Subject: Crop-spraying quadcopter for our contractors

We supply spraying contractors who treat rice, cotton and orchards where tractors can't go. We need a battery quadcopter that carries 20 L of spray, and expect to sell 3,000 a year.

One flight means flying out, emptying the tank and coming back: six minutes in the air, with a fifth of the charge left. Our chargers take 13-cell lithium packs of 48.1 V, and our generators keep up if the mean draw in flight stays within 5,500 W. It must spray at least 6 L/min, with drops that the pilot can set in flight from 100 to 400 microns. Between flights one person in gloves refills it and changes the battery, without tools.

Take-off mass must stay under 55 kg, and full thrust must reach 1.8 times the weight, for gusts. With the propellers stowed it must fit a pickup bed 1.6 m square, under a cover at 650 mm. Stubble needs 75 mm of clearance under the belly. Pilots land badly: allow for a full machine coming down on one side with twice its weight.

It works in pesticide, fertiliser and dust, and is hosed down daily, so the electronics should meet IP67. It must hold its height over uneven crops, notice obstacles ahead and keep its track to a few centimetres.

The works cost should stay below 3,500 euros with one battery. The maker is a general metal and plastics shop. It doesn't lay up carbon fibre, and its moulds have no unscrewing cores.

# The design

**1. What the brief means in newtons and watts**

I budget 26.6 kg dry, so 46.6 kg with 20 L. That is 457 N, or 114 N per rotor in hover. The gust reserve asks for 206 N per rotor; I design for 240 N.

Propeller size decides the power. Four 1,016 mm propellers need about 3.5 kW of ideal power at this weight. At 60 % overall efficiency that is 5.8 kW, or 120 A. Propellers of 762 mm would need a third more, 7.7 kW, and the generators would fall behind. The large ones leave 164 mm between neighbouring discs, with the rotor axes 1,196 mm apart lengthwise and 1,180 mm across.

**2. A body with an open bay**

Tank and battery must come out by hand. A fixed tank filled by hose saves the latches, but ties each landing to a pump and a wait. I choose a lift-out tank with the battery behind it, both dropping in from above.

Arms that met in the middle would run through that bay. So all four arm roots sit ahead of the tank's sump, and the rear arms pass outside the rails. They are longer for it: 865 mm of tube against 610 mm. A cast band ties each rear arm to the lower deck 146 mm outboard of its clamp's centre.

The frame is two 2.5 mm aluminium decks, 60 mm apart on channels. Laser-cut sheet and sawn channel need almost no tooling, which suits the price.

**3. Arms that don't fold**

The machine measures about 1.36 m square over its bumpers, so it fits the pickup with rigid arms. Only the blades swing, and a folding joint at each arm's most loaded place is saved.

Carbon tube would be lighter, but the shop can't make it and buying it works against the cost. I take 7075-T6 tube, 40 x 1.5 mm; the four weigh 1.5 kg. The weakest section is the antenna-lead hole in the rear arm: 240 N x 548 mm = 132 N m over about 1,240 mm³ gives 106 MPa nominal, well below yield. The hole's edge sees more, so it needs a fatigue test. A bonded sleeve thickens each root.

**4. Rotors**

Each propeller sits directly on an outrunner; a reducer would add wear and noise. Hover needs about 5.6 N m against 6.5 N m rated. Full thrust needs 5.6 x 240/114 = 11.8 N m against a 12 N m peak, so nothing is left above 240 N. At 75 rpm/V that peak takes 94 A of phase current, where the controller limits it. The shaft runs in two sealed 6902 bearings, and a circlip under the lower one carries the thrust.

The blades are moulded in PPS-GF40, again because of carbon and cost. A blade of about 175 g pulls some 3.6 kN at 2,850 rpm. Over the eye's 125 mm² that is 29 MPa on average, without the bore's notch and the repeated starts. Each blade turns on a lined bush between two milled plates.

Each pod is turned 2 degrees about its arm. The tilt gives 114 N x sin 2° x 0.83 m = 3.3 N m of yaw per rotor, besides the motor's own reaction.

**5. Spraying**

With pressure nozzles, drop size follows flow. A spinning disc separates the two: speed sets the drops and the pump sets the flow. A 60 mm disc at up to 16,000 rpm hangs under each rotor, whose downwash carries the spray into the crop. A ring with twelve jets feeds it.

One diaphragm pump would need valves, and couldn't meter each disc. I use four peristaltic pumps, one per arm, where liquid touches only a replaceable tube. A turn moves about 3 mL, so 630 rpm gives some 1.9 L/min each, or about 1.8 L/min against the suction.

**6. Tank and battery**

The tank is HDPE with a sump 245 mm deep. Blow moulding thins the wall in such a sump; rotational moulding keeps it even. The wall is 2 mm, since 3 mm would by my estimate leave only 19.5 L. A poppet valve closes as the tank lifts, and a nipple in the dock reopens it. The cap threads are turned after moulding, for want of unscrewing cores.

The pack holds 48.1 V x 18 Ah = 866 Wh. Four fifths of that at 5.8 kW lasts 7.2 minutes, even if the tank never emptied. A key on its foot refuses it the wrong way round. Sprung plungers hold tank and battery; pulling their knobs frees them.

**7. Keeping water out**

Speed controllers sit in die-cast pods, whose ribs take their heat to the wall. The hub board lies in a sealed tray, and the flight computer under a finned cover. Leads and hoses run inside the arms; at each pod a rubber bung seals round the leads and the steel feed pipe. Boards are varnished rather than potted, so they can be repaired.

**Bought parts**
- Stators and magnet rings, bearings, atomiser motors, pump gear motors and pump tube
- Cells, power plug and socket, latches
- A forward radar for obstacles, a downward one for height, and two RTK antennas for track

**Making**
- Decks, brackets and pump cradle: laser-cut 5052 sheet, bent where needed, anodised.
- Beams and arms: sawn and drilled in jigs. One side beam serves both sides, and one arm tube both hands.
- Pods, arm clamps, bands and rotor caps: die-cast A380, with draft and even walls. Tooling pays at 12,000 to 24,000 a year.
- Hood, nose, fairings, pump housings and blades: injection-moulded.
- Skids: 25 x 2 mm 6061 tube, bent soft and then aged.
- Gaskets, pads and bungs: die-cut sheet.

**Assembly and service**
1. Join lower deck, beams, rails, tail wall and latches.
2. Lay the arms in their lower clamps; add the upper clamps and upper deck, and bolt through.
3. Fit the hub board, bands, skids, antennas and pumps.
4. Connect each pod's lower half at the arm's mouth and slide it on. Plug in the upper half with its motor, pin it, then tighten.
5. Fit nose, hood and fairings, then battery, tank and propellers.

Pump tubes lie under a three-screw cover, and come out with the roller carrier, which is drawn off its shaft. With the tank out, a hatch opens the hub board from above.

**Check against the brief**
- 20 L: expected with the 2 mm wall; to be tested by filling.
- Six minutes with a fifth left: 7.2 minutes calculated; to be flown.
- 48.1 V pack: met.
- Mean draw of 5,500 W: a full machine starts at 5.8 kW and an empty one needs about 2.5 kW, so the mean should hold; to be measured.
- 6 L/min: about 7.2 L/min calculated; to be tested. Drop size: to be tested.
- Change in gloves, without tools: no tool is needed. The tank overhangs the battery, so it must come out first. Pulled out, the tank's latch knobs come within about 12 mm of the rear arms, so reach in gloves is to be tested; if it's too tight, the knobs need pull rings.
- 55 kg: met by budget, at 46.6 kg. The metal arms and heavier blades may add some 1.6 kg, which still fits.
- Thrust of 1.8 times the weight: 960/457 = 2.1; to be tested.
- Pickup bed: met, about 1.36 m over the bumpers and under 1.5 m with the blades swung in; 552 mm high.
- 75 mm clearance: met, 86 mm under sump and battery.
- Hard landing: to be drop-tested. The weight lies 125 mm behind the middle of the front rubber sleeve and 210 mm ahead of the rear one's, so the front takes 914 N x 210/335 = 573 N. With the front leg taken alone, that acts 214 mm from the tube's foremost bend: 123 N m over 770 mm³ is 159 MPa, about 0.6 of yield. Nose first, the front may take all 914 N: 254 MPa, about 0.9 of yield. That isn't shown to hold, so a thicker wall and the brackets have to be worked out.
- IP67: not met yet, and to be tested. Varnish and gaskets are less certain than potting. Along each motor shaft only bearing seals guard the pod, and they aren't made for immersion; a cap under the tower must close it, and isn't in the model yet.
- Pesticide and fertiliser: open. Solvents can crack the PC windows and PC-ABS covers, so soak tests must confirm these plastics or change them.
- Height, obstacles and track: to be tested.
- 3,500 euros: not costed; bought parts and tooling need quotes before release. Metal arms, moulded blades, sheet decks and shared parts serve it.
- The blades need a spin test for flutter, and their eyes a notch sum and a start-stop test, before any flight.

design.py (build123d, millimetres) builds the pieces and their assembly, and ends with product, the parts list, where each made piece names the folder of its shop programs. Its other words: bodies: what moves as one, the first standing still; joins: how the copies of a body hold; joints: a tree, each at 0 in the pose drawn; stops: copies that meet at the end of a range; followers: pushed along until they touch; springs: their two ends; cables: drawn only; order: each copy with the way it comes from, and how far; show: about six seconds of the product at work; carries: the load of its use; yearly: how many are made in a year; spec: the ratings, loads, sizes and flows of such a product; drives: what moves each axis; tools: tool points with their payload; balances: it walks, flies, swims or balances. Part 1 of 5:

FILE: design.py
"""The nose points to -x, the left side is -y, the skids stand on z = 0."""

import math
from functools import cache

from build123d import *


# ---------------------------------------------------------------- layout
ROTOR_X, ROTOR_Y, ARM_Z = 598, 590, 290  # where each motor's axis crosses its arm's
FRONT_SWEEP, REAR_SWEEP = 55, 35  # of the arms, from the centre line
MOTOR_TWIST = 2  # each pod is turned about its arm, for yaw authority
DRAFT = 1.5
UP, DOWN, FORWARD, BACK = (0, 0, 1), (0, 0, -1), (-1, 0, 0), (1, 0, 0)
FLIP, SIDES = Rot(180, 0, 0), (-1, 1)
CORNERS = ("front left", "front right", "rear left", "rear right")
CLOCKWISE = ("front left", "rear right")  # seen from above

# ---------------------------------------------------------------- nose, hood and fairings; corners are (x, half width, z)
SHELL = 2.4
COVE = SHELL / 2  # radius of the inside corners of mouldings
CROWN_R, CROWN_AT = 620, (-111, 0, -159)  # the hood's top panel is part of a sphere
FLANK_R, FLANK_AT = 800, (-162, -418, -177)  # and so is each side panel
HOOD_PLAN = [(-479, 78), (-366, 163), (-296, 163), (-198, 139)]
HOOD_REAR = [(-261, 86), (-200, 118)]  # its rear edge, round the tank's prow
HOOD_LOW, HOOD_SEAM, HOOD_BADGE = 246, 0.7, [(-291, 32), (-250, 54)]
CHEEK = [(-369, 334), (-356, HOOD_LOW), (-327, HOOD_LOW), (-322, 314), (-297, 326), (-290, 355), (-238, 372), (-236.5, 390), (-196, 408)]  # lower edge (x, z)
HOOD_BOSSES, HOOD_BOSS_Z = [(-316, 60), (-286, 60)], 403
NOSE_REAR = -326
NOSE = [(-476, 76, 450), (-476, 76, 330), (-368, 157, 450), (-368, 157, 330), (-366, 155, 264), (-450, 74, 254), (-384, 122, 231), (-386, 70, 222),
        (NOSE_REAR, 158.2, 450), (NOSE_REAR, 158.2, 330), (NOSE_REAR, 156.2, 258), (NOSE_REAR, 124, 226), (NOSE_REAR, 70, 218)]
SCOOP = [(-402, 82, 324), (-392, 113, 343), (-378, 147, 326), (-378, 145, 272), (-394, 119, 246), (-404, 81, 264)]  # back wall of each side scoop
SCOOP_FIN = [(-392, 79, 1.8), (-379, 147, 1.6), (-456, 79, 0.7)]  # (x, half width, half thickness)
SCOOP_FIN_Z, NOSE_SCREWS = 300, [(112, 320), (112, 278)]  # (half width, z)
RADOME, RADOME_X, RADOME_T = [(68, 260), (50, 317)], -449, 2.4  # (half width, z) of the radar window, and its seat
RADAR_X, RADAR_W, RADAR_H, RADAR_Z, RADAR_SCREW_Y = (-439, -405), 100, 46, 290, 36
FAIRING_PANELS = [[(-197, 120, 409), (-236, 145, 391), (-96, 167, 342)], [(-232, 149, 372), (-96, 170, 340), (-112, 171, 300)]]
FAIRING_EDGE = [(-195, 407), (-160, 384), (-96, 342), (-90, 322), (-108, 299), (-140, 299), (-143, 326), (-178, 365), (-235, 372), (-235, 389)]  # (x, z)
FAIRING_SCREWS = [(-131, 307), (-117, 307)]

# ---------------------------------------------------------------- tank; each facet is given by three corners
TANK_WALL, TANK_EDGE, TANK_FLOOR, TANK_CROWN = 2, 8, 330.5, 1.3  # rotationally moulded, so that the deep sump has the same wall as the body
PROW, BROW, CREST, SHOULDER, HIP, TAIL = (-257, 87, 442), (-174, 63, 498), (182, 84, 487), (-96, 160, 442), (62, 160, 442), (195, 92, 462)
TANK_CHINE = (160, 341), (120, 331)  # (half width, z) of the bevel under the shoulders
TANK_STEP_X, TANK_STEP_Z = 95, 396  # the rear of the tank overhangs the battery
SUMP_X, SUMP_HALF, SUMP_Z = (-5, 92), 86, 86
SUMP_PANEL, PANEL_DEPTH, DIMPLE_AT, DIMPLE_D = (12, 75, 108, 250), 1.5, (-12, 396), 14  # sunk into each side: (x0, x1, z0, z1) and (x, z)
SUMP_BEAD, SUMP_POCKET, POCKET_R = 88.6, 81, 3  # half widths of the ramp that pushes a latch back and of the pocket that it drops into, and the pocket's corners
PLINTH_X, PLINTH_HALF, PLINTH_Z = (2, 120, 192), (32, 54, 48), (521, 511)
GRIP, GRIP_T, GRIP_W, GRIP_BEND = [(-3, 485), (-3, 540), (-112, 543), (-186, 470)], 18, 26, 16  # centre line of the handle (x, z), and its oval section
FILLER_X, FILLER_D, FILLER_TOP = 147, 80, 535
PROBE_X, PROBE_NECK_D, PROBE_NECK_TOP, PROBE_FLANGE, PROBE_ROD = 55, 56, 546, 1.6, 10
CAP_WALL, CAP_RIBS, FILLER_SKIRT, PROBE_SKIRT, NUT_SKIRT = 2.6, 16, 19.5, 26, 25
VENT_STEM, VENT_HOLE, VENT_R = 3, 2.5, 5  # they pass 7.2 L/min of air
GASKET_T, GASKET_GAP = 2, 1.7  # free and squeezed
NECK_PITCH, NECK_RIDGE, NECK_THREAD, NECK_PLAY, NECK_TURNS = 5, 2, 12.5, 0.3, 2  # buttress threads on the necks
CAP_SEAT, CAP_RELIEF, CAP_GROOVE, CAP_FLANK = 1.5, 6.5, 2.8, 10  # the caps' threads are chased after moulding, for want of an unscrewing core
OUTLET_X, OUTLET_D, OUTLET_END = -34, 32, 310  # valve and dock
GATE_FLAT = 15.2  # from the axis: a flat on the rim of each valve flange sinks the gate's scar, clear of gasket and nut
VALVE_SEAT_Z, VALVE_BORE, VALVE_LIFT, SPIGOT_D, SPIGOT_END, DOCK_BORE, DOCK_FLOOR = 284, 12, 4, 18, 266, 23.2, 264
NIPPLE_TOP, DOCK_LEAD_IN = SPIGOT_END + VALVE_LIFT + 1, (4, 15)  # the dock's nipple reaches up into the spigot; length and angle of its mouth
STRAINER_Y, STRAINER_D, STRAINER_Z, DIP_CLIP_Z = 15, 16, (91, 111), (112, 280)  # the dip hose is clipped to the probe's rod
ADAPTER_Z, POPPET_HEAD = OUTLET_END - GASKET_GAP - 2, VALVE_SEAT_Z + VALVE_LIFT + 2
VALVE_TOP = ADAPTER_Z - GASKET_GAP
NUT_Z, VALVE_D, SPIGOT_GROOVE = VALVE_TOP - 2.5, 27, (270.5, 274.5)
CAPS = {"filler": (FILLER_D, FILLER_SKIRT, GASKET_GAP, VENT_STEM), "probe": (PROBE_NECK_D, PROBE_SKIRT, GASKET_GAP + PROBE_FLANGE, 0),
        "valve": (OUTLET_D, NUT_SKIRT, OUTLET_END - NUT_Z, VALVE_D + 0.5)}  # neck, skirt, what it holds on the neck, and its opening
SPRING_D, SPRING_WIRE, SPRING_COILS, SPRING_FREE = 15, 0.9, 4, 30
DOCK_SCREW_Y, DOCK_PIPE_D, BARB_D, BARB_END = 21, 14, 6.4, 24

# ---------------------------------------------------------------- skids
SKID_D, SKID_WALL, SKID_BEND = 25, 2, 50
SKID_PLUG_D = 13 / 16 * 25.4  # inch bar
SLEEVE_D, SLEEVE_WALL, SLEEVE_L, SLEEVE_X = 30, 2.85, 160, (-205, 130)
TRACK = 220
SKID = [(-280, -149, 236), (-346, -201, 118), (-280, -TRACK, SLEEVE_D / 2), (425, -TRACK, SLEEVE_D / 2), (240, -134, 248)]  # the left one's corners
SKID_BOLTS = (14, 46)  # from each end

# ---------------------------------------------------------------- centre frame; outlines are halves
DECK_T, BEAM_H, BEAM_W, BEAM_T = 2.5, 60, 22, 2.5
LOW_DECK, TOP_DECK = ARM_Z - BEAM_H / 2, ARM_Z + BEAM_H / 2  # the faces on the beams
DECK_FRONT, BEAM_Y, RAIL_Y, RAIL_X = -332, 140, 112, (-42, 214)
DECK = [(DECK_FRONT, 96), (-250, 154), (-240, BEAM_Y + 2), (-104, BEAM_Y + 2), (-89, 153), (-58, RAIL_Y)]
BEAM_X, BEAM_SCREWS, RAIL_SCREWS, FLANGE_HOLE = (-238, -108), (-188, -150), (-28, 12, 78, 170), 12
BAIL_X, BAIL_SPAN, BAIL_REACH, BAIL_D = -172, 40, 26, 6
BAY_HALF, SUMP_BAY, BATTERY_BAY, DECK_REAR, TOP_DECK_REAR = 88, (-7, 94), (99.5, 210.5), 222, 90
HOSE_WINDOW, DECK_HOLE_D = (-216, -156, 50), 20
PAD = [(-230, 55), (-56, 55), (-56, 78), (-12, 78), (-12, 90.5), (88, 90.5), (88, 111), (-60, 111), (-68, 118), (-230, 118)]
PAD_T, PAD_Y = TANK_FLOOR - TOP_DECK - DECK_T, 101
LEG_T, LEG_BEND = 6, 9
GUSSET_X, GUSSET_Z, GUSSET_SCREWS = 118, (261, 370), [(x, z) for x in (127, 145) for z in (271, 309)]
TAIL_EARS, TAIL_SCREW_X, TAIL_SCREW_Z = [(104, 372), (86, 398), (58, 398)], 197, (279, 301)
TAIL_COVER_X, TAIL_COVER_SCREWS, TAIL_PILOT, LEAD_HOLE = 252, (66, 280), 26, (92, 292)
NOSE_FRAME_T, NOSE_FRAME_SCREWS, NOSE_LUGS, HORN_W = 3, [(-312, -32), (-312, 0), (-312, 32)], [(-314, -80), (-314, 80)], 28
TANK_LATCH, BATTERY_LATCH_Z = (28, ARM_Z), 338  # (x, z) in each rail, and the height in each gusset
LATCH_THREAD, LATCH_PITCH, LATCH_REACH, LATCH_PIN, LATCH_STROKE, LATCH_PLAY = 12, 1.5, 22, 6, 6, 0.6  # indexing plungers

# ---------------------------------------------------------------- pumps
PUMP_X, PUMP_Z, CRADLE_Y, CRADLE_X, CRADLE_T, CRADLE_LOW = -86, (222, 164), 70, (-124, -52), 2.5, 134
CRADLE_SCREWS = [(-140, -30), (-140, 0), (-140, 30)]
OUTLET_HOSE_Y, OUTLET_HOSE_Z, PUMP_LEAD_Z = 39, (240, 146), (230, 156)
HOSE_HOLES = [(side * OUTLET_HOSE_Y, z) for z in OUTLET_HOSE_Z for side in SIDES]
TRACK_R, PUMP_WALL, PUMP_H, PUMP_FRONT, PUMP_SCREWS = 25, 2.4, 26, 31, [(-22, -21), (-22, 21), (27, 0)]
PUMP_TUBE_D, PUMP_TUBE_BORE, PUMP_TUBE_Z, PUMP_TUBE_END = 9.6, 6.4, 15, 42
ROLLERS, ROLLER_D, ROLLER_ORBIT, ROLLER_Z, ROLLER_PIN = 3, 13, 15.9, (8, 22), 6  # the rollers leave 2.6 for the tube's two walls of 1.6
ROLLER_BORE = ROLLER_PIN + 0.05
CARRIER_R, CARRIER_T, CARRIER_SEAT, PIN_SEAT = 21, 3.2, 7, 2
GEAR_MOTOR_D, GEAR_MOTOR_L, GEAR_MOTOR_SCREWS, GEAR_MOTOR_PILOT, GEAR_MOTOR_SHAFT, PUMP_COLLAR = 32, 58, 9.2, 12, 6, 16

# ---------------------------------------------------------------- battery
BATTERY_X, BATTERY_PORTS, BATTERY_POST_D, BATTERY_PANEL, BATTERY_WALL = 155, (48, 81), 12, (51, 84), 2.1
BATTERY_LOW, BATTERY_FOOT, BATTERY_PLATE_T, BATTERY_TOP, BATTERY_LEDGE, PORT_THREAD = 100, 86, 2, 366, 100, 13
BATTERY_HEAD = [(-54, 72), (54, 72), (54, 53), (95, 50)]
CELLS, CELL_SIZE, CELL_PAD_T, TAB_H, TAB_PAD_T = 13, (6.7, 152, 206), 6, 5, 12  # the pads leave the cells 9 % to swell
PLUG_X, PLUG_SIZE, PLUG_SCREW_Y, PLUG_PLAY = 76, (18, 68, 20), 28, 1  # the contacts float, so that guide and latches take the pack's side loads
SOCKET_HALF, SOCKET_Z, SOCKET_SCREWS = 42, (280, 318), (26, 289)
TAIL_NOTCH = [(RAIL_X[1] + DECK_T, SOCKET_HALF + 2.4), (TAIL_COVER_X - 5, SOCKET_HALF + 0.6)]  # in the tail cover, round the socket
GRAB_SPAN, GRAB_H, BUTTON_D, TROUGH, TROUGH_Z = 120, 27, 16, (28, 52), 344  # the trough leaves 40 under the handle, and drains forward
FOOT_D, FOOT_LEAD_IN, KEY_W, KEY_H = 12.6, (1.5, 5), 24, 3.2  # turned round, the foot's key lands on the lower deck's tongue
GUIDE_PLAY, GUIDE_WALL, GUIDE_H, GUIDE_FLARE, GUIDE_SCREWS = 0.4, 2.1, (5, 16), (4, 3, 2.5), (35, 96)  # heights of throat and mouth; flare ahead, behind and aside
LUG_X, LUG_Y, LUG_ROOT, FORK_GAP = -20, 95, 89.3, 13.2  # ahead of the gusset's bend, a ramped lug on each side of the head takes a latch's pin, and a fork its barrel
BMS_SIZE, BMS_HOLES, BMS_STANDOFF_L, BMS_WINDOW = (88, 132), (39, 61), 4, (28, 46, 54)

# ---------------------------------------------------------------- avionics
HUB_AT, HUB_Z, HUB_SIZE, HUB_HOLES, STANDOFF_D = -190, 294, (120, 72), (55, 31), 4.2
TRAY_LOW, TRAY_WALL, TRAY_ROOM, TRAY_SCREWS = 288, 2, 2.5, (54, 47)
NOTCH_X, NOTCH_W, NOTCH_LOW, NOTCH_POWER, NOTCH_SIGNAL = {"front": -31, "rear": 29}, 34, 297, (8.5, 304), (3, 313)  # the leads' places in a notch: (half spacing, z)
COMPUTER_X, COMPUTER_SIZE, COMPUTER_H, COMPUTER_FINS, COMPUTER_EAR = -294, (66, 102), 26, 10, 57
COMPUTER_BOARD, COMPUTER_HOLES, COMPUTER_SEAL, COMPUTER_FLANGE = (54, 88), (22, 39), 0.8, 2.8
COMPUTER_FOAM = 1.2  # self-adhesive; squeezed to COMPUTER_SEAL, the thickness of the washers under the ears
COMPUTER_WINDOW, BUNG_T = (14, 32), 4
DAMPER_D, DAMPER_L, VENT_D, COMPUTER_VENT, BATTERY_VENT = 8, 8, 3, (-18, 4.25), (PLUG_X, 30)
HATCH_SIZE, HATCH_SCREWS = (134, 86), (38, 48)
STANDOFF_L = 10
TERRAIN_X, TERRAIN_SIZE, TERRAIN_SCREW_Y = -246, (68, 76, 30), 26

# ---------------------------------------------------------------- leads and hoses
MAIN_D, POWER_D, BRAID_T, SIGNAL_D, COAX_D, HOSE_D, DIP_D = 8, 5.4, 2.5, 3.2, 2.4, 8, 13  # the first three have 16, 6 and 16 mm2
ARM_POWER, ARM_SIGNAL = (10, 8.5), (0, 14)  # (y, z) in the arm
RAIL_MAIN, RAIL_SIGNAL = (97, 303), (98, 280)  # (y, z) in the rail
HOLDER_T, ARM_BUNG_X, RAIL_BUNG_X, GRIP_ON_LEAD = 6, -41, 58, 0.95
ESC_POWER, ESC_SIGNAL, ESC_DISC, ESC_PHASES = [(-21, -10), (-21, 10)], (-20, 0), (-11, 0), [(33, -19), (35, 0), (33, 19)]  # studs, sockets and pads, in each board's own coordinates
HUB_MAIN_X, HUB_STUD_Y, HUB_SOCKETS, HUB_SOCKET_Y, HUB_LINK, HUB_BATTERY = 51, 29, (10.5, 3.5), 16, (36, 3), (36, -3)
FLIGHT_LINK, FLIGHT_RADARS, FLIGHT_COAX = (8, 0), [(-8, -8), (-8, 8)], [(7, 17), (-6, 26)]
BMS_CELLS, BMS_OUT, BMS_BALANCE, BMS_BUTTON, BMS_SIGNAL = [(-36, -47), (36, 47)], [(36, -15), (36, 15)], (-39, 18), (33, 0), (39.5, 0)
BOARD_HOLE, CELL_HOLE, PHASE_HOLE, PRESS_HOLE, PRESS_PITCH = 3.2, 6.6, 4.4, 1.475, 2.54
GROMMET_HOLE, GROMMET_BORE = 16, 13
LEAD_BEND = 3.2  # radius, in diameters
PUMP_OF = dict(zip(CORNERS, (0, 2, 1, 3)))  # the upper pumps feed the front arms
LIFT_OUT = 250  # tank and battery are clear of the frame

# ---------------------------------------------------------------- arms; stations count from the motor's axis toward the body
ARM_D, ARM_WALL, ARM_START = 40, 1.5, 30
ARM_END = {"front": 640, "rear": 895}
ARM_SLEEVE_D, ARM_SLEEVE_L, BOND = 44, {"front": 100, "rear": 222}, 0.1
ARM_PIN_D, POD_PIN_X, POD_PIN_TOP, CLAMP_PIN_L = 4.2, -64, 26, 3.3
CLAMP_L, CLAMP_W, CLAMP_BOLTS, CLAMP_WALL = 80, 68, 28, 3.5
STAY_AT, STAY_W, STAY_LUGS, STAY_LUG_T, CLAMP_GAP = 709, 14, (31, -44), 4, 0.2
ANTENNA_AT, ANTENNA_LEAD_D = 548, 8
POST_D, POST_TOP, SADDLE_LOW, SADDLE_L, SADDLE_SCREWS = 36, 70, -38, 36, 26
RTK_D, RTK_L, WHIP_D, WHIP_L = 24, 52, 18, 64
ANTENNA_STUD, STUD_L, STUD_CORE = 8, 16, 6.3

# ---------------------------------------------------------------- pods; +x runs outward along the arm, z up the motor's axis
POD_WALL, POD_TOP, POD_LOW = 2.2, 31, -42
POD_PLAN = [(-72, 27), (-28, 60), (30, 60), (58, 40)]
POD_FLARE = [(78, 9), (62, 22), (47, POD_TOP)]  # (radius, z)
POD_BELT, POD_SOLE = -14, [(-34, 16), (-20, 31), (20, 31), (32, 20)]
POD_SOCKET_D, POD_SOCKET_X = 47, -76
POD_SCREWS, POD_SEAT = [(-56, 26.5), (-36, 26.5), (46, 31)], -9
POD_GAP, POD_FOAM, POD_SEAL_W = 0.8, 1.2, 4  # the halves meet only at their outer screws, so that the others squeeze the arm; a gasket fills the gap
POD_LUG_ANGLES, CASING_SCREW_Z = (60, 180, 300), 37
PHASE_GROMMET = (8, 5)  # hole and bore; each grips one lead
LAMP_X, LAMP_L, LAMP_H = 3, 44, 18
BUMPER = [(26, 61, 17), (26, 61, -17), (66, 46, 14), (86, 34, 3), (86, 34, -11), (66, 46, -16)]
BUMPER_SCREW_Y, BUMPER_SCREW_Z, BUMPER_WALL, BUMPER_TIP = 17, -5, 2, 35  # its wings end there, in a land of 1
ESC_X, ESC_HALF, ESC_Z, ESC_HOLES = (-28, 39.5), 49, -4, [(-23, 44), (28, 43)]
BOARD_T, HEAT_RIBS, HEAT_PEG, HEAT_PAD_T, SQUEEZE = 2, (15, 24), (15, 24), 1.7, 0.3  # the pad's silicone is filled to conduct heat

# ---------------------------------------------------------------- motors
CASING_D, CASING_BORE, CASING_EDGE, CASING_Z = 92, 88, 0.4, (32.5, 85.5)  # air is drawn in under the casing
CASING_GROOVES, CASING_GROOVE = range(47, 80, 6), (6, 0.3)  # heights; diameter and depth
SHAFT_D, SHAFT_BORE, SHAFT_END, SHAFT_BLIND, SHAFT_HEAD = 14.98, 8, 26.5, 94, (19, 3)  # it slides in its bearings, and its bore is shut at the top
BEARING_D, BEARING_BORE, BEARING_W, BEARING_Z = 28, 15, 7, (30, 77)  # 6902, sealed
PRELOAD_GAP = 1.5  # a wave spring in it takes up the stack's 0.4 either way; the inner rings are bonded under its load
CAP_HUB = BEARING_Z[1] + BEARING_W + PRELOAD_GAP
BEARING_SEAT = BEARING_D - 0.02  # N7
CIRCLIP_GROOVE = (14.3, 1.1)  # DIN 471 15 x 1
TOWER_D, TOWER_BORE, BASE_D, BASE_T, BASE_SCREWS = 34, 25, 58, 7, 17
STATOR_D, STATOR_Z, STATOR_TEETH, STATOR_BOND = 76, (48, 80), 24, 0.03
AIR_GAP, MAGNET_T, MAGNETS, YOKE_D, YOKE_Z = 0.5, 2, 28, 85, (45, 86)
CAP_D, CAP_EDGE, CAP_TOP, CAP_SLOTS, CAP_SPIGOT, CAP_SPIGOT_D = 90, 91, 100, 30, 4, 80.9
PRESS = 0.03

# ---------------------------------------------------------------- propellers
HUB_T, HUB_GAP, HUB_W, HUB_END_R, HUB_SCREWS, HUB_POST_D, HUB_PLAY, HINGE_R = 4, 12, 40, 15, 11, 9, 0.06, 34
ROOT_R, HINGE_BOLT, PIVOT_D, BUSH_D, BUSH_L, WASHER_T, WAVE_GAP = 16, 6, 10, 12, 6, 2, 1.7  # the bolt clamps a sleeve, and a spring washer gives the friction
ROOT_T = HUB_GAP - 2 * WASHER_T - WAVE_GAP
BLADE_Z = CAP_TOP + HUB_T + WASHER_T + ROOT_T / 2
# radius, chord, pitch angle, thickness, sweep back
BLADE = [(46, 28, 0, 6, 0), (60, 34, 1, 6.2, 0), (76, 50, 12, 6.2, 3), (94, 72, 21, 6.2, 7), (112, 86, 24, 6.2, 10), (140, 86, 23, 6.1, 10), (185, 82, 20, 5.8, 9),
         (245, 75, 16, 5.4, 8), (320, 65, 13, 4.9, 6), (400, 54, 11, 4.1, 5), (455, 47, 9, 3.3, 4), (485, 41, 9, 2.7, 5), (500, 31, 8, 2.2, 9), (508, 16, 8, 1.8, 14)]
BLADE_EDGE, BLADE_CAMBER, FOLD = 0.9, 0.035, 105
# Blades are trimmed at the tip and paired within 10 g mm; each bell is balanced with its magnets and shaft to G 6.3
PROPELLER_ANGLES = (0, 4, 4, -3)

# ---------------------------------------------------------------- atomisers
NECK_D, NECK_LOW, NECK_FLANGE_D, NECK_SCREW_Y, NECK_WALL = 33, -104, 58, 22, 2
SPINNER_D, SPINNER_L, SPINNER_SCREWS = 28, 36, 8
DISC_D, DISC_HUB, DISC_VANES, VANE_START, DISC_STUD = 60, (-108, -116), 36, 18, 7
FEED_D, FEED_WALL, FEED_X, FEED_Z, FEED_START, FEED_END, FEED_BEND = 6, 0.5, -20.5, -8, -60, NECK_LOW, 14
FEED_RIB, FEED_BEAD, HOSE_CLAMP_X = 9.2, (7, 0.4, 3), -56  # the hose is clamped behind a bead, on the arm's side of the bung; the bead is a silver-soldered ring (diameter, wall, length)
RING_H, RING_WALL, RING_BORE, RING_JETS, JET_D, JET_R = 5, 1.2, 22.2, 12, 1.2, 13.2
FEED_PATH = [(FEED_START, 0, FEED_Z), (FEED_X, 0, FEED_Z), (FEED_X, 0, FEED_END)]

# ---------------------------------------------------------------- standard holes
PITCH = {3: 0.5, 4: 0.7, 5: 0.8, 8: 1.25}
CLEAR = {2.9: 3.2, 3: 3.4, 3.5: 3.9, 4: 4.5, 5: 5.5, 12: 12.2}
PILOT = {2.9: 2.3, 3.5: 2.8}  # for screws that form their thread in plastic
CLINCH_HOLE = {4: 5.4, 5: 6.4}
TAP_RUN_OUT = 2  # pitches drilled beyond a blind thread
BEAM_WEB = [(CLINCH_HOLE[4], FAIRING_SCREWS), (CLEAR[4], [(BAIL_X, ARM_Z + BAIL_SPAN / 2)])]
RAIL_WEB = [(CLINCH_HOLE[5], GUSSET_SCREWS), (CLEAR[4], [(TAIL_SCREW_X, z) for z in TAIL_SCREW_Z]), (CLEAR[LATCH_THREAD], [TANK_LATCH])]


# ================================================================ features that many pieces share
def lean(height, angle=DRAFT):
    """What a wall of this height moves in by its draft."""
    return abs(height) * math.tan(math.radians(angle))


def both_sides(half):
    """A closed outline from its points on one side of the x axis."""
    return list(half) + [(x, -y) for x, y in reversed(half) if y]


def paired(points):
    return [(x, side * y) for x, y in points for side in (-1, 1)]


def outline(points, radius=0, plane=Plane.XY):
    """A sketch of a polygon with round corners."""
    if sum(a[0] * b[1] - a[1] * b[0] for a, b in zip(points, [*points[1:], points[0]])) < 0:
        points = points[::-1]
    with BuildSketch(plane) as sketch:
        Polygon(*points, align=None)
        if radius:
            fillet(sketch.vertices(), radius)
    return sketch.sketch


def rectangle(x0, x1, y0, y1):
    return [(x0, y0), (x1, y0), (x1, y1), (x0, y1)]


def pad(points, z0, z1, radius=0, taper=0, plane=Plane.XY, mode=Mode.ADD):
    """Extrudes an outline from z0 to z1; with taper it narrows on the way."""
    sketch = outline(points, radius, plane.offset(z0))
    extrude(sketch, abs(z1 - z0), dir=plane.z_dir * math.copysign(1, z1 - z0), taper=taper, mode=mode)


def turned(profile, plane=Plane.XY, mode=Mode.ADD):
    """Revolves (radius, z) points about the plane's z axis."""
    revolve(outline(profile, plane=Plane(plane.origin, plane.x_dir, -plane.y_dir)), Axis(plane.origin, plane.z_dir), mode=mode)


def post(d, z0, z1, at=((0, 0),), taper=0, plane=Plane.XY, mode=Mode.ADD):
    """Round bosses of diameter d at z0; with taper they narrow toward z1."""
    tip = d / 2 - math.copysign(lean(z1 - z0, abs(taper)), taper)
    low, high = (d / 2, tip) if z1 > z0 else (tip, d / 2)
    with Locations(*[plane.location * Pos(x, y, (z0 + z1) / 2) for x, y in at]):
        Cone(low, high, abs(z1 - z0), mode=mode) if taper else Cylinder(d / 2, abs(z1 - z0), mode=mode)


def bore(d, z0, z1, at=((0, 0),), taper=0, plane=Plane.XY):
    post(d, z0, z1, at, taper, plane, Mode.SUBTRACT)


def tapped(d, z0, z1, at=((0, 0),), plane=Plane.XY):
    """Blind threads from z0 to z1, and the tapping drill's run-out beyond them."""
    pitch, way = PITCH[d], math.copysign(1, z1 - z0)
    core, end = (d - pitch) / 2, z1 + way * TAP_RUN_OUT * pitch
    for x, y in at:
        turned([(0, z0), (d / 2, z0), (d / 2, z1), (core, z1), (core, end), (0, end + way * lean(core, 31))], plane.shift_origin(plane.from_local_coords((x, y))), Mode.SUBTRACT)


def polar(radius, angle):
    return radius * math.cos(math.radians(angle)), radius * math.sin(math.radians(angle))


def radial(angle, z=0):
    """A plane whose z axis points away from the z axis, at that angle and height."""
    return Plane((0, 0, z), (*polar(1, angle + 90), 0), (*polar(1, angle), 0))


def square(half):
    return paired([(-half, half), (half, half)])


def across(y, z):
    return [(-y, z), (y, z)]


def chiselled(planes, inset=0):
    """What lies behind all these planes, each moved in by inset."""
    with BuildPart() as body:
        Box(2000, 2000, 2000)
        for plane in planes:
            split(bisect_by=plane.offset(-inset), keep=Keep.BOTTOM)
    return body.part


def facet(a, b, c, behind):
    """The plane through three corners, facing away from a point behind it."""
    normal = (Vector(b) - Vector(a)).cross(Vector(c) - Vector(a))
    return Plane(a, z_dir=normal if normal.dot(Vector(a) - Vector(behind)) > 0 else -normal)


def facets(corners, inset=0, mirrored=True):
    """The faceted body through these corners, with each face moved in by inset."""
    with BuildPart() as body:
        ConvexPolyhedron(sorted({(x, side * y, z) for x, y, z in corners for side in ((-1, 1) if mirrored else (1,))}))
    return chiselled([Plane(face.center(), z_dir=face.normal_at()) for face in body.faces()], inset) if inset else body.part


def grown(body, by):
    """The body with a round-edged coat of this thickness."""
    with BuildPart() as coated:
        add(body)
        if by:
            offset(amount=by)
    return coated.part


def edges_at(part, level, axis=Axis.Z):
    """The edges that lie wholly at this level along an axis."""
    return [edge for edge in part.edges() if all(abs((edge @ t).dot(axis.direction) - level) < 0.001 for t in (0, 0.3, 0.6, 1))]


def softened(planes, radius, inset=0):
    """The body behind these planes and their mirror images, with round edges."""
    twins = [Plane((p.origin.X, -p.origin.Y, p.origin.Z), z_dir=(p.z_dir.X, -p.z_dir.Y, p.z_dir.Z)) for p in planes]
    with BuildPart() as body:
        add(chiselled(planes + twins, radius))
        offset(amount=radius - inset)
    return body.part


def fold(a, b, thick, angle, radius, plane=Plane.XY):
    """Bends the sheet along its edge from a to b, which has the sheet on its right; a positive angle folds up. Gives the flange's plane: x along the edge, y outward."""
    start, along = plane.from_local_coords(a), (plane.from_local_coords(b) - plane.from_local_coords(a))
    axis = Axis(start + plane.z_dir * (thick + radius if angle > 0 else -radius), along * math.copysign(1, angle))
    revolve(outline(rectangle(0, along.length, 0, thick), plane=Plane(start, along, along.cross(plane.z_dir))), axis, abs(angle))
    turn = lambda vector: vector.rotate(Axis((0, 0, 0), axis.direction), abs(angle))
    return Plane(axis.position + turn(start - axis.position), along, turn(plane.z_dir))


def tab(points, thick, plane, radius=3):
    """A flange on a fold; its corners away from the fold are round."""
    with BuildSketch(plane) as sketch:
        add(outline(points))
        fillet([v for v in sketch.vertices() if v.Y > 0.01], radius)
    extrude(sketch.sketch, thick, dir=plane.z_dir)


def pierce(d, spots, plane, thick):
    """Holes through a flange, at the places where these points fall on it."""
    bore(d, 0, thick, [tuple(plane.to_local_coords(Vector(spot)))[:2] for spot in spots], plane=plane)


def piped(corners, d, bend):
    """A round bar along straight runs and bends."""
    with BuildPart() as bar:
        with BuildLine() as path:
            FilletPolyline(*corners, radius=bend)
        with BuildSketch(Plane(corners[0], z_dir=Vector(corners[1]) - Vector(corners[0]))):
            Circle(d / 2)
        sweep(path=path.wire())
    return bar.part


def other_hand(part):
    with BuildPart() as twin:
        add(part)
        mirror(about=Plane.XZ, mode=Mode.REPLACE)
    return twin.part


def ring(outer, inner, length):
    with BuildPart() as tube:
        post(outer, 0, length)
        bore(inner, 0, length)
    return tube.part


# ================================================================ where arms and legs lie
def end_of(corner):
    return corner.split()[0]


def arm_frame(corner, twist=0):
    """Origin on the motor's axis, +x outward along the arm."""
    rear, side = end_of(corner) == "rear", 1 if corner.endswith("right") else -1
    heading = side * (REAR_SWEEP if rear else 180 - FRONT_SWEEP)
    return Pos(ROTOR_X if rear else -ROTOR_X, side * ROTOR_Y, ARM_Z) * Rot(0, 0, heading) * Rot(-twist if corner in CLOCKWISE else twist, 0, 0)


def spot(frame, x=0, y=0, z=0):
    """A point of a frame, in the product's coordinates."""
    return tuple((frame * Pos(x, y, z)).position)


def clamp_frame(corner):
    return arm_frame(corner) * Pos(CLAMP_L / 2 - ARM_END[end_of(corner)], 0, 0)


def clamp_bolts(corners=CORNERS):
    return [spot(clamp_frame(corner), x, y)[:2] for corner in corners for x, y in square(CLAMP_BOLTS)]


def stay_frame(corner):
    """On a rear arm; +y points to the body's side."""
    return arm_frame(corner) * Pos(-STAY_AT, 0, 0) * Rot(0, 0, 180 * corner.endswith("right"))


def leg_bolts(end, side=-1):
    """The bolts through one end of a skid: each as a plane on the tube's axis, whose z points out through the bracket."""
    top, below = (Vector(x, side * -y, z) for x, y, z in (SKID[:2] if end == "front" else SKID[:-3:-1]))
    down = (below - top).normalized()
    out = down.cross(Vector(1, 0, 0) if end == "front" else Vector(0, 0, 1)).normalized()
    return [Plane(top + down * way, down, out * math.copysign(1, out.Y * side)) for way in SKID_BOLTS]


# ================================================================ hood, nose and fairings
@cache
def hood_panels(inset):
    """All that lies under the hood's three curved panels."""
    with BuildPart() as panels:
        pad(rectangle(-500, -180, -190, 190), 200, 470)
        for radius, (x, y, z) in ((CROWN_R, CROWN_AT), (FLANK_R, FLANK_AT), (FLANK_R, (FLANK_AT[0], -FLANK_AT[1], FLANK_AT[2]))):
            with Locations((x, y, z)):
                Sphere(radius - inset, rotation=(0, 90, 0), mode=Mode.INTERSECT)
    return panels.part


def hood_seam(side):
    """A V groove along the circle on which the top panel meets a side panel."""
    span, section = Vector(FLANK_AT[0], side * FLANK_AT[1], FLANK_AT[2]) - Vector(CROWN_AT), []
    for over_crown, over_flank in ((-HOOD_SEAM, -HOOD_SEAM), (2 * HOOD_SEAM, 0), (0, 2 * HOOD_SEAM)):
        crown, flank = CROWN_R + over_crown, FLANK_R + over_flank
        along = (span.length ** 2 + crown ** 2 - flank ** 2) / (2 * span.length)
        section.append((math.sqrt(crown ** 2 - along ** 2), along))
    turned(section, Plane(CROWN_AT, span.cross(Vector(UP)), span), Mode.SUBTRACT)


@cache
def hood_skin():
    with BuildPart() as skin:
        pad(both_sides(HOOD_PLAN), HOOD_LOW - 20, 470, taper=DRAFT - 0.5)
        add(hood_panels(0), mode=Mode.INTERSECT)
    return skin.part


@cache
def make_hood():
    with BuildPart() as room:
        _, (_, cheek_y), (bend_x, bend_y), (rear_x, rear_y) = HOOD_PLAN
        pad(both_sides([(-490, cheek_y - SHELL), (bend_x, bend_y - SHELL), (rear_x + 10, rear_y - 2 * SHELL)]), HOOD_LOW - 20, 470, taper=DRAFT - 0.5)
        add(hood_panels(SHELL), mode=Mode.INTERSECT)
        fillet(room.edges() - edges_at(room.part, HOOD_LOW - 20), COVE)
        bore(6.6, HOOD_BOSS_Z, HOOD_BOSS_Z + 40, paired(HOOD_BOSSES), -1)
        fillet(room.edges(Select.NEW), COVE)
    with BuildPart() as badge:  # the shallow seat of the name plate
        pad(both_sides(HOOD_BADGE), 470, 400, 3, 5)
        add(hood_panels(HOOD_SEAM), mode=Mode.SUBTRACT)
    with BuildPart() as hood:
        add(hood_skin())
        add(room.part, mode=Mode.SUBTRACT)
        for side in (-1, 1):  # the cheeks reach down beside the nose, and leave room for the front arms
            pad([(-380, 200), *CHEEK, (-196, 200)], side * 110, side * 170, plane=Plane.XZ, mode=Mode.SUBTRACT)
        pad(rectangle(-200, -180, -130, 130), 200, 400, mode=Mode.SUBTRACT)
        pad(both_sides([*HOOD_REAR, (-180, HOOD_REAR[1][1])]), 470, 380, taper=DRAFT, mode=Mode.SUBTRACT)
        for (x, y), depth in zip(HOOD_BOSSES, (13, 24)):
            bore(PILOT[3.5], HOOD_BOSS_Z, HOOD_BOSS_Z + depth, paired([(x, y)]), 0.5)
        add(badge.part, mode=Mode.SUBTRACT)
        for side in (-1, 1):
            hood_seam(side)
    return hood.part


def scoop(grow):
    """The hollow to the right of the radar; it opens forward, and a fin divides it."""
    mid_y, mid_z = (sum(p[k] for p in SCOOP) / len(SCOOP) for k in (1, 2))
    mouth = [(-500, y + (y - mid_y) * 0.1, z + (z - mid_z) * 0.08) for _, y, z in SCOOP]
    if grow:
        return facets(SCOOP + mouth, -grow, mirrored=False)
    top, bottom = ([(x, y, SCOOP_FIN_Z + way * half) for x, y, half in SCOOP_FIN] for way in (1, -1))
    within, core = (-400, 100, SCOOP_FIN_Z), facets(SCOOP + mouth, COVE, mirrored=False)
    with BuildPart() as hollow:  # over the fin, under it and ahead of it, each with round corners
        for plane in (facet(*top, within), facet(*bottom, within), upright(*top[1:], within)):
            add(grown(core.split(plane.offset(COVE), Keep.TOP), COVE))
    return hollow.part


@cache
def nose_skin(inset=0):
    """Outside of the nose; with inset, the room in it."""
    (low_y, low_z), (top_y, top_z) = RADOME
    with BuildPart() as skin:
        add(facets([(x + inset * (x == NOSE_REAR), y, z) for x, y, z in NOSE], inset))
        add(hood_panels(SHELL + 0.3 + inset), mode=Mode.INTERSECT)
        hollow = scoop(inset)
        for side in (hollow, other_hand(hollow)):
            add(side, mode=Mode.SUBTRACT)
        recess = [(RADOME_X, low_y, low_z), (RADOME_X, top_y, top_z), (-500, low_y + 2, low_z - 2), (-500, top_y + 6, top_z + 6)]
        add(facets(recess, -inset) if inset else grown(facets(recess, COVE / 2), COVE / 2), mode=Mode.SUBTRACT)
    return skin.part


def radome_outline(inset):
    (low_y, low_z), (top_y, top_z) = RADOME
    return [(-low_y + inset, low_z + inset), (low_y - inset, low_z + inset), (top_y - inset, top_z - inset), (-top_y + inset, top_z - inset)]


@cache
def make_nose():
    seat, screws = DECK_FRONT - NOSE_FRAME_T, [spot for y, z in NOSE_SCREWS for spot in across(y, z)]
    with BuildPart() as room:
        add(grown(nose_skin(SHELL + COVE), COVE))
        bore(12.4, seat, -400, screws, -0.8, Plane.YZ)
        fillet(room.edges(Select.NEW), COVE)
    with BuildPart() as nose:
        add(nose_skin())
        add(room.part, mode=Mode.SUBTRACT)
        bore(8.2, seat - SHELL, -400, screws, -0.8, Plane.YZ)
        bore(CLEAR[4], seat, seat - SHELL, screws, plane=Plane.YZ)
        pad(radome_outline(5), RADOME_X + SHELL, RADOME_X, taper=-3, plane=Plane.YZ, mode=Mode.SUBTRACT)
    return nose.part


@cache
def make_radar_window():
    with BuildPart() as window:
        pad(radome_outline(COVE / 2), RADOME_X, RADOME_X - RADOME_T, 3, 3, Plane.YZ)
    return window.part


def fairing_panels(inset):
    return chiselled([facet(*corners, behind=(-160, 0, 300)) for corners in FAIRING_PANELS], inset)


@cache
def fairing_skin():
    with BuildPart() as skin:
        add(fairing_panels(0))
        pad(FAIRING_EDGE, -115, -180, taper=0.8, plane=Plane.XZ, mode=Mode.INTERSECT)
    return skin.part


@cache
def fairing_room():
    return grown(fairing_panels(SHELL + COVE), COVE)


@cache
def make_right_fairing():
    with BuildPart() as room:
        add(fairing_room())
        bore(11.6, -BEAM_Y, -180, FAIRING_SCREWS, -1, Plane.XZ)
        fillet(room.edges(Select.NEW), COVE / 2)
    with BuildPart() as fairing:
        add(fairing_skin())
        add(room.part, mode=Mode.SUBTRACT)
        bore(8, -BEAM_Y - SHELL, -180, FAIRING_SCREWS, -1, Plane.XZ)
        bore(CLEAR[4], -BEAM_Y, -BEAM_Y - SHELL, FAIRING_SCREWS, plane=Plane.XZ)
    return fairing.part


@cache
def make_left_fairing():
    return other_hand(make_right_fairing())


# ================================================================ tank
def crowned(a, b, behind):
    """The facet from the edge a-b to the centre plane, toward which it rises by its draft."""
    flat = facet(a, b, (a[0], 0, a[2]), behind)
    return facet(a, b, Vector(a[0], 0, a[2]) + flat.z_dir * lean(a[1], TANK_CROWN), behind)


def upright(a, b, behind):
    return facet(a, b, (a[0], a[1], a[2] - 100), behind)


def tank_grip(inset):
    """The handle rises from the brow, and comes down on a post before the caps."""
    with BuildPart() as grip:
        with BuildLine() as path:
            FilletPolyline(*[(x, 0, z) for x, z in GRIP], radius=GRIP_BEND)
        with BuildSketch(Plane.XY.offset(GRIP[0][1])):
            with Locations((GRIP[0][0], 0)):
                Ellipse(GRIP_T / 2 - inset, GRIP_W / 2 - inset)
        sweep(path=path.wire())
    return grip.part


def sump_bead(inset):
    """Corners of the ramp under each latch's pocket; behind its nose the wall runs thicker."""
    (x, z), nose = TANK_LATCH, ((7, SUMP_BEAD - 0.6, (-7,)), (7, SUMP_BEAD - 1.6, (-3.5,))) if inset else ((7, SUMP_BEAD, (-5.5, 0)),)
    return [(x + way * half, y, z + high) for way in SIDES for half, y, highs in (*nose, (11, SUMP_HALF - 6, (-29, 0.5))) for high in highs]

def side_hollows():
    """Corners and rounding of a latch's pocket, whose floor is the catch, and of the sump's sunk panel."""
    (x, z), (x0, x1, z0, z1), ledge = TANK_LATCH, SUMP_PANEL, POCKET_R - LATCH_PIN / 2 - LATCH_PLAY
    pocket = [(x + way * half, y, z + high) for way in SIDES for half, y, highs in ((8, SUMP_POCKET + POCKET_R, (ledge, 3)), (12, SUMP_HALF + 6, (ledge - 0.4, 10))) for high in highs]
    panel = [(u, SUMP_HALF + way * PANEL_DEPTH, w) for way in SIDES for u in (x0 - 3 * way, x1 + 3 * way) for w in (z0 - 3 * way, z1 + 3 * way)]
    return (pocket, POCKET_R), (panel, 0)


@cache
def tank_skin(inset=0):
    """Outside of the tank; with inset, the room in it."""
    middle, ((side_y, side_z), (floor_y, floor_z)), pad_y = (0, 0, 400), TANK_CHINE, PAD_Y
    below = lambda corner: (corner[0], corner[1], 0)
    body = [crowned(PROW, BROW, middle), crowned(BROW, CREST, middle), crowned(TAIL, CREST, middle), crowned(TAIL, below(TAIL), middle), crowned(PROW, below(PROW), middle),
            crowned((0, pad_y, TANK_FLOOR), (100, pad_y, TANK_FLOOR), middle), facet(PROW, BROW, SHOULDER, middle), facet(BROW, CREST, HIP, middle), facet(CREST, HIP, TAIL, middle),
            upright(PROW, SHOULDER, middle), upright(SHOULDER, HIP, middle), upright(HIP, TAIL, middle), facet((0, side_y, side_z), (100, side_y, side_z), (0, floor_y, floor_z), middle)]
    inside, (x0, x1), rise = (40, 0, 200), SUMP_X, lean(SUMP_HALF, TANK_CROWN)
    sump = [crowned((x, SUMP_HALF, 0), (x, SUMP_HALF, 100), inside) for x in (x0 + rise, x1 - rise)] + [crowned((0, SUMP_HALF, z), (100, SUMP_HALF, z), inside) for z in (SUMP_Z + rise, 380)]
    sump.append(upright((0, SUMP_HALF, 100), (100, SUMP_HALF, 100), inside))
    front, wide, rear = ((x, y, z) for x, y, z in zip(PLINTH_X, PLINTH_HALF, (PLINTH_Z[0], PLINTH_Z[1] + 3, PLINTH_Z[1])))
    inside, foot = (100, 0, 490), lambda corner, dx, dy: (corner[0] + dx, corner[1] + dy, corner[2] - 40)
    plinth = [crowned(front, rear, inside), crowned(front, foot(front, -8, 0), inside), crowned(rear, foot(rear, 1, 0), inside), facet(front, wide, foot(wide, 0, 10), inside), facet(wide, rear, foot(wide, 0, 10), inside),
              crowned((0, 50, 468), (100, 50, 468), inside)]
    x, z = TANK_STEP_X - lean(100, TANK_CROWN), TANK_STEP_Z + lean(100, TANK_CROWN)
    behind = lambda a, b: softened([*body, crowned(a, b, (0, 0, 450))], TANK_EDGE, inset)
    with BuildPart() as skin:
        add([behind((x, 100, 0), (x, 100, z)), behind((x, 100, z), (200, 100, z))])  # they leave room for the battery
        for shape, blend in ((softened(sump, TANK_EDGE + 2, inset), 1), (softened(plinth, TANK_EDGE, inset), 3), (tank_grip(inset), 2),
                             (tank_neck(FILLER_X, FILLER_D, 490, FILLER_TOP, inset), 1), (tank_neck(OUTLET_X, OUTLET_D, 345, OUTLET_END, inset), 1),
                             (tank_neck(PROBE_X, PROBE_NECK_D, 500, PROBE_NECK_TOP, inset), 1)):
            add(shape)
            fillet(skin.edges(Select.NEW), blend + inset)
        add(facets(sump_bead(inset), inset))
        for side in SIDES:
            for hollow, radius in side_hollows():
                add(grown(facets([(u, side * v, w) for u, v, w in hollow], mirrored=False), radius + inset), mode=Mode.SUBTRACT)
            with Locations((DIMPLE_AT[0], side * (side_y + DIMPLE_D - PANEL_DEPTH), DIMPLE_AT[1])):
                Sphere(DIMPLE_D + inset, mode=Mode.SUBTRACT)
        add(behind((x, 100, z - 6), (x + 6, 100, z)))  # fills the corner over the battery
    return skin.part


def tank_neck(x, d, root, end, inset):
    """A neck that is moulded shut, and bored open afterwards."""
    with BuildPart() as neck:
        post(d - 2 * inset, root, end, [(x, 0)])
    return neck.part


def neck_thread(r):
    """A buttress ridge on a neck that ends at z = 0; its steep lower flank carries."""
    z, root, crest = -NECK_THREAD, r - 0.6, r + NECK_RIDGE
    with BuildPart() as ridge:
        with BuildLine() as helix:
            Helix(NECK_PITCH, NECK_PITCH * NECK_TURNS, r, (0, 0, z))
        sweep(outline([(root, z - 1.2), (crest, z - 0.75), (crest, z + 0.5), (root, z + 1.5)], plane=Plane.XZ), helix.line, is_frenet=True)
    return ridge.part


@cache
def tank_outside():
    with BuildPart() as tank:
        add(tank_skin())
        for d, end in ((FILLER_D, Pos(FILLER_X, 0, FILLER_TOP)), (PROBE_NECK_D, Pos(PROBE_X, 0, PROBE_NECK_TOP)), (OUTLET_D, Pos(OUTLET_X, 0, OUTLET_END) * FLIP)):
            add(end * neck_thread(d / 2))
    return tank.part


@cache
def make_tank():
    with BuildPart() as tank:
        add(tank_outside())
        add(tank_skin(TANK_WALL), mode=Mode.SUBTRACT)
    return tank.part


def cap_thread(kind):
    """The radius of its groove's floor, and the height of the groove's middle where it starts, on the x axis."""
    neck, _, packing, _ = CAPS[kind]
    return neck / 2 + NECK_RIDGE + NECK_PLAY, 0.68 - packing - NECK_THREAD - NECK_PITCH


def screw_cap_blank(kind):
    """A ribbed cap as moulded; z = 0 is the inside of its top."""
    (_, skirt, _, opening), (inside, start) = CAPS[kind], cap_thread(kind)
    r = inside + CAP_WALL - 0.4
    with BuildPart() as cap:
        turned([(0, CAP_WALL - 0.6), (r - 5, CAP_WALL - 0.6), (r - 4, CAP_WALL), (r - 1, CAP_WALL), (r, CAP_WALL - 1), (r + 0.4, 3 - skirt), (r + 2.2, 2.5 - skirt), (r + 2.3, -skirt), (0, -skirt)])
        with PolarLocations(0, CAP_RIBS, 180 / CAP_RIBS):
            add(extrude(outline(rectangle(r - 1, r + 2, -1.8, 1.8), plane=Plane.XY.offset(2 - skirt)), skirt - 1.5, taper=DRAFT, mode=Mode.PRIVATE))
        bore(2 * (inside - NECK_RIDGE), 0, -skirt, taper=-0.6)
        mouth = max(start + 1.5 - NECK_RIDGE, 0.5 - skirt)  # the thread starts and ends in a chamfer
        turned([(0, -skirt), (inside + 0.1 + lean(skirt + mouth, 0.6), -skirt), (inside + 0.1, mouth), (inside - NECK_RIDGE - 0.4, mouth + NECK_RIDGE + 0.5), (0, mouth + NECK_RIDGE + 0.5)], mode=Mode.SUBTRACT)
        if opening:
            bore(opening, 0, CAP_WALL)
        if kind == "filler":
            bore(VENT_HOLE, 0, CAP_WALL, [polar(VENT_R, 90 * k) for k in range(4)])
    return cap.part


def screw_cap(kind):
    (inside, start), depth, end = cap_thread(kind), NECK_RIDGE + 0.5, -(CAP_SEAT + CAP_RELIEF) / 2
    with BuildPart() as turn:
        with BuildLine() as helix:
            Helix(NECK_PITCH, NECK_PITCH, inside)
        flank = [(inside, CAP_GROOVE / 2), (inside - depth, CAP_GROOVE / 2 + lean(depth, CAP_FLANK))]
        sweep(outline(both_sides(flank), plane=Plane.XZ), helix.line, is_frenet=True)
    with BuildPart() as cap:
        add(screw_cap_blank(kind))
        turned([(0, -CAP_SEAT), (inside + 0.1, -CAP_SEAT), (inside + 0.1, -CAP_RELIEF), (inside + 0.1 - depth, -CAP_RELIEF - depth), (0, -CAP_RELIEF - depth)], mode=Mode.SUBTRACT)
        for n in range(math.ceil((end - start) / NECK_PITCH) + 1):
            add(Pos(0, 0, end - (n + 1) * NECK_PITCH) * Rot(0, 0, 360 * (end - start) / NECK_PITCH) * turn.part, mode=Mode.SUBTRACT)
    return cap.part


@cache
def make_filler_cap():
    return screw_cap("filler")


@cache
def make_vent_valve():
    """A rubber umbrella under the filler cap: it lets air in, and no liquid out."""
    r, top = VENT_STEM / 2, CAP_WALL - 0.6
    with BuildPart() as valve:
        turned([(0, -1.6), (3, -1.4), (VENT_R + 3, -0.5), (VENT_R + 3, 0), (r, 0), (r, top), (r + 0.6, top), (r - 0.5, top + 1.2), (0, top + 1.2)])
    return valve.part


@cache
def make_probe_cap():
    return screw_cap("probe")


@cache
def make_valve_nut():
    return screw_cap("valve")


@cache
def make_filler_gasket():
    return ring(FILLER_D + 2 * NECK_PLAY + 0.4, FILLER_D - 10, GASKET_T)  # tight in its seat


@cache
def make_probe_gasket():
    return ring(PROBE_NECK_D + 0.4, PROBE_NECK_D - 2 * TANK_WALL - 1.5, GASKET_T)


@cache
def make_level_probe():
    """Its flange lies on the small neck's gasket, and its rod reaches down into the sump."""
    with BuildPart() as probe:
        post(PROBE_NECK_D + 0.4, 0, PROBE_FLANGE)
        post(PROBE_NECK_D - 2 * TANK_WALL - 1.5, -18, 0)
        post(PROBE_ROD, SUMP_Z + 12 - PROBE_NECK_TOP, -18)
    return probe.part


@cache
def make_foot_strainer():
    """It ends the dip hose, 3 over the sump's floor."""
    (low, top), neck = STRAINER_Z, DIP_CLIP_Z[0] + HOLDER_T + 1
    with BuildPart() as strainer:
        post(STRAINER_D, low, top)
        post(DIP_D, top, neck)
        bore(DIP_D - 4, low + 1.5, neck)
        for angle in (0, 60, 120):
            pad(rectangle(-STRAINER_D, STRAINER_D, -2, 2), low + 1.5, low + 8, plane=Plane.XY.rotated((0, 0, angle)), mode=Mode.SUBTRACT)
    return strainer.part


@cache
def make_dip_clip():
    """Holds strainer and hose beside the probe's rod; they are clipped on at the probe's neck, and go down with it."""
    with BuildPart() as clip:
        with BuildSketch():
            with Locations((0, STRAINER_Y / 2)):
                SlotCenterToCenter(STRAINER_Y, DIP_D + 6, rotation=90)
        extrude(amount=HOLDER_T)
        for d, y in ((PROBE_ROD, 0), (DIP_D, STRAINER_Y)):
            bore(d * GRIP_ON_LEAD, 0, HOLDER_T, [(0, y)])
    return clip.part


# ================================================================ tank valve and dock, on the outlet's axis
def gate_flat(parting, end):
    pad(rectangle(GATE_FLAT, OUTLET_D, -OUTLET_D / 2, OUTLET_D / 2), parting, end, taper=-1, mode=Mode.SUBTRACT)


@cache
def make_valve_body():
    r, guide, (low, high) = VALVE_D / 2, DOCK_BORE / 2 - 0.25, SPIGOT_GROOVE
    with BuildPart() as body:
        turned([(OUTLET_D / 2, VALVE_TOP), (OUTLET_D / 2 - 0.05, NUT_Z), (r, NUT_Z), (r - 0.3, VALVE_SEAT_Z - 2.5), (guide, VALVE_SEAT_Z - 2.5), (guide - 0.05, high), (SPIGOT_D / 2, high), (SPIGOT_D / 2, low),
                (guide - 0.05, low), (guide - 0.1, low - 1.5), (VALVE_BORE / 2 + 2, SPIGOT_END), (VALVE_BORE / 2, SPIGOT_END), (VALVE_BORE / 2 + 0.18, VALVE_SEAT_Z), (10.8, VALVE_SEAT_Z), (11.2, VALVE_TOP)])
        gate_flat(VALVE_TOP, NUT_Z)
    return body.part


@cache
def make_dip_adapter():
    """Seats the valve spring; the dip hose, 10 inside, is stretched over its spigot."""
    with BuildPart() as adapter:
        turned([(4.3, ADAPTER_Z), (OUTLET_D / 2, ADAPTER_Z), (OUTLET_D / 2 - 0.05, ADAPTER_Z + 2), (5.8, ADAPTER_Z + 2), (5.4, ADAPTER_Z + 26), (4.8, ADAPTER_Z + 28), (4, ADAPTER_Z + 28)])
        gate_flat(ADAPTER_Z, ADAPTER_Z + 2)
    return adapter.part


@cache
def make_outlet_gasket():
    return ring(OUTLET_D, OUTLET_D - 6, GASKET_T)


@cache
def make_poppet():
    """Its finned stem ends inside the spigot, where only the dock's nipple can lift it off its seat."""
    with BuildPart() as poppet:
        turned([(0, POPPET_HEAD - 2.2), (5.9, POPPET_HEAD - 2.2), (6, POPPET_HEAD), (9, POPPET_HEAD), (8.95, POPPET_HEAD + 2), (6.3, POPPET_HEAD + 2), (6.2, POPPET_HEAD + 4.5), (4.2, POPPET_HEAD + 4.5), (4, POPPET_HEAD), (0, POPPET_HEAD)])
        for angle in (0, 90):
            pad(rectangle(-5.8, 5.8, -1, 1), POPPET_HEAD - 2.2, NIPPLE_TOP, taper=0.6, plane=Plane.XY.rotated((0, 0, angle)))
    return poppet.part


@cache
def make_valve_spring():
    return ring(SPRING_D, SPRING_D - 2 * SPRING_WIRE, ADAPTER_Z - POPPET_HEAD - 2)


def dock_barbs():
    return [(0, z) for z in (PUMP_Z[0] - TRACK_R + PUMP_TUBE_D / 2, PUMP_Z[1] + TRACK_R - PUMP_TUBE_D / 2)]


def dock_bore():
    """(radius, z) of the passage down the dock: its mouth, the seal's bore, and the nipple."""
    top, low, r, (mouth, angle) = VALVE_SEAT_Z - 4, dock_barbs()[1][1] - 4, DOCK_BORE / 2, DOCK_LEAD_IN
    return [(0, top), (r + lean(mouth, angle), top), (r + 0.03, top - mouth), (r - 0.08, DOCK_FLOOR), (VALVE_BORE / 2 - 0.2, DOCK_FLOOR), (VALVE_BORE / 2 - 0.5, NIPPLE_TOP), (4.4, NIPPLE_TOP), (3.55, low), (0, low)]


@cache
def make_dock():
    """Takes the valve's spigot, and shares the liquid among the four pumps."""
    top, low, r = VALVE_SEAT_Z - 4, dock_barbs()[1][1] - 6.2, DOCK_BORE / 2 + 2.4
    with BuildPart() as dock:
        with BuildSketch(Plane.XY.offset(LOW_DECK)):
            SlotOverall(2 * DOCK_SCREW_Y + 12, 2 * r + 1, rotation=90)
        extrude(amount=3)
        extrude(outline(rectangle(-40, 40, LOW_DECK, LOW_DECK + 3), plane=Plane.YZ), 20, both=True, taper=0.6, mode=Mode.INTERSECT)
        turned([(0, top), (r, top), (r, LOW_DECK + 1), (DOCK_PIPE_D / 2 - 0.2, LOW_DECK + 1), (DOCK_PIPE_D / 2 - 1, low), (0, low)])
        for way in (-1, 1):
            post(BARB_D, 0, way * BARB_END, dock_barbs(), plane=Plane.XZ)
            post(BARB_D + 1.2, way * (BARB_END - 5), way * (BARB_END - 0.5), dock_barbs(), 7.5, Plane.XZ)
        turned(dock_bore(), mode=Mode.SUBTRACT)
        for way in (-1, 1):
            bore(4.2, way * BARB_END, 0, dock_barbs(), 0.6, Plane.XZ)
        bore(CLEAR[4], LOW_DECK, LOW_DECK + 3, paired([(0, DOCK_SCREW_Y)]))
    return dock.part


# ================================================================ pods
def pod_outline(inset):
    with BuildSketch() as plan:
        add(outline(both_sides(POD_PLAN), 8))
        if inset:
            offset(amount=-inset)
    return plan.sketch


@cache
def pod_top_skin(inset=0):
    """The upper half: a faceted belt that flares in to the motor."""
    with BuildPart() as skin:
        extrude(pod_outline(inset), POD_TOP, taper=DRAFT)
        turned([(0, 0), (POD_FLARE[0][0], 0), *[(r - inset / 2, z - inset) for r, z in POD_FLARE], (0, POD_TOP - inset)], mode=Mode.INTERSECT)
    return skin.part


@cache
def pod_low_skin(inset=0):
    with BuildPart() as skin:
        add(facets([(x + math.copysign(1, x), y + 1, 10) for x, y in POD_PLAN] + [(x, y, POD_BELT) for x, y in POD_PLAN] + [(x, y, POD_LOW) for x, y in POD_SOLE], inset))
        extrude(pod_outline(inset), POD_LOW, taper=DRAFT, mode=Mode.INTERSECT)
    return skin.part


def arm_socket(way):
    """Half of the socket that grips the arm; way is 1 above the arm's axis and -1 below."""
    with BuildPart() as socket:
        post(POD_SOCKET_D, POD_SOCKET_X, -50, taper=-2, plane=Plane.YZ)
        pad(rectangle(POD_SOCKET_X, -40, -30, 30), 0, way * 30, taper=DRAFT, mode=Mode.INTERSECT)
    return socket.part


def saddles(way, height):
    """Two ribs between the clamp screws carry the arm."""
    for x, y in POD_SCREWS[:2]:
        pad(rectangle(x - 1.3, x + 1.3, -y, y), 0, way * height, taper=-1.2, mode=Mode.SUBTRACT)


@cache
def pod_top_blank():
    """As it leaves the die."""
    with BuildPart() as room:
        add(pod_top_skin(POD_WALL))
        saddles(1, POD_TOP)
        bore(8, 0, POD_TOP, paired(POD_SCREWS), -DRAFT)
        bore(9, 15, POD_TOP, [(POD_PIN_X, 0)], -DRAFT)
    with BuildPart() as pod:
        add(pod_top_skin())
        add(arm_socket(1))
        post(9, POD_PIN_TOP, 15, [(POD_PIN_X, 0)], -2)
        add(room.part, mode=Mode.SUBTRACT)
        bore(ARM_D, POD_SOCKET_X, -ARM_START + 1, plane=Plane.YZ)
        pad(rectangle(POD_SOCKET_X, 70, -70, 70), 0, POD_GAP, mode=Mode.SUBTRACT)
        post(7.6, POD_GAP, 0, paired(POD_SCREWS[2:]), 3)
        for angle in POD_LUG_ANGLES:  # they centre the motor casing
            pad(rectangle(CASING_BORE / 2 - 6, CASING_BORE / 2 - 0.25, -4.5, 4.5), POD_TOP, CASING_SCREW_Z + 4.5, 1.5, 1, Plane.XY.rotated((0, 0, angle)))
        for side in (-1, 1):  # lamp windows
            pad(lamp_opening(0), side * 50, side * 65, plane=Plane.XZ, mode=Mode.SUBTRACT)
        bore(TOWER_D + 0.1, POD_TOP - POD_WALL, POD_TOP, taper=-3)
        bore(PHASE_GROMMET[0], POD_TOP - POD_WALL, POD_TOP, ESC_PHASES, -3)
        bore(CLEAR[4], POD_TOP - POD_WALL, POD_TOP, square(BASE_SCREWS), -3)
    return pod.part
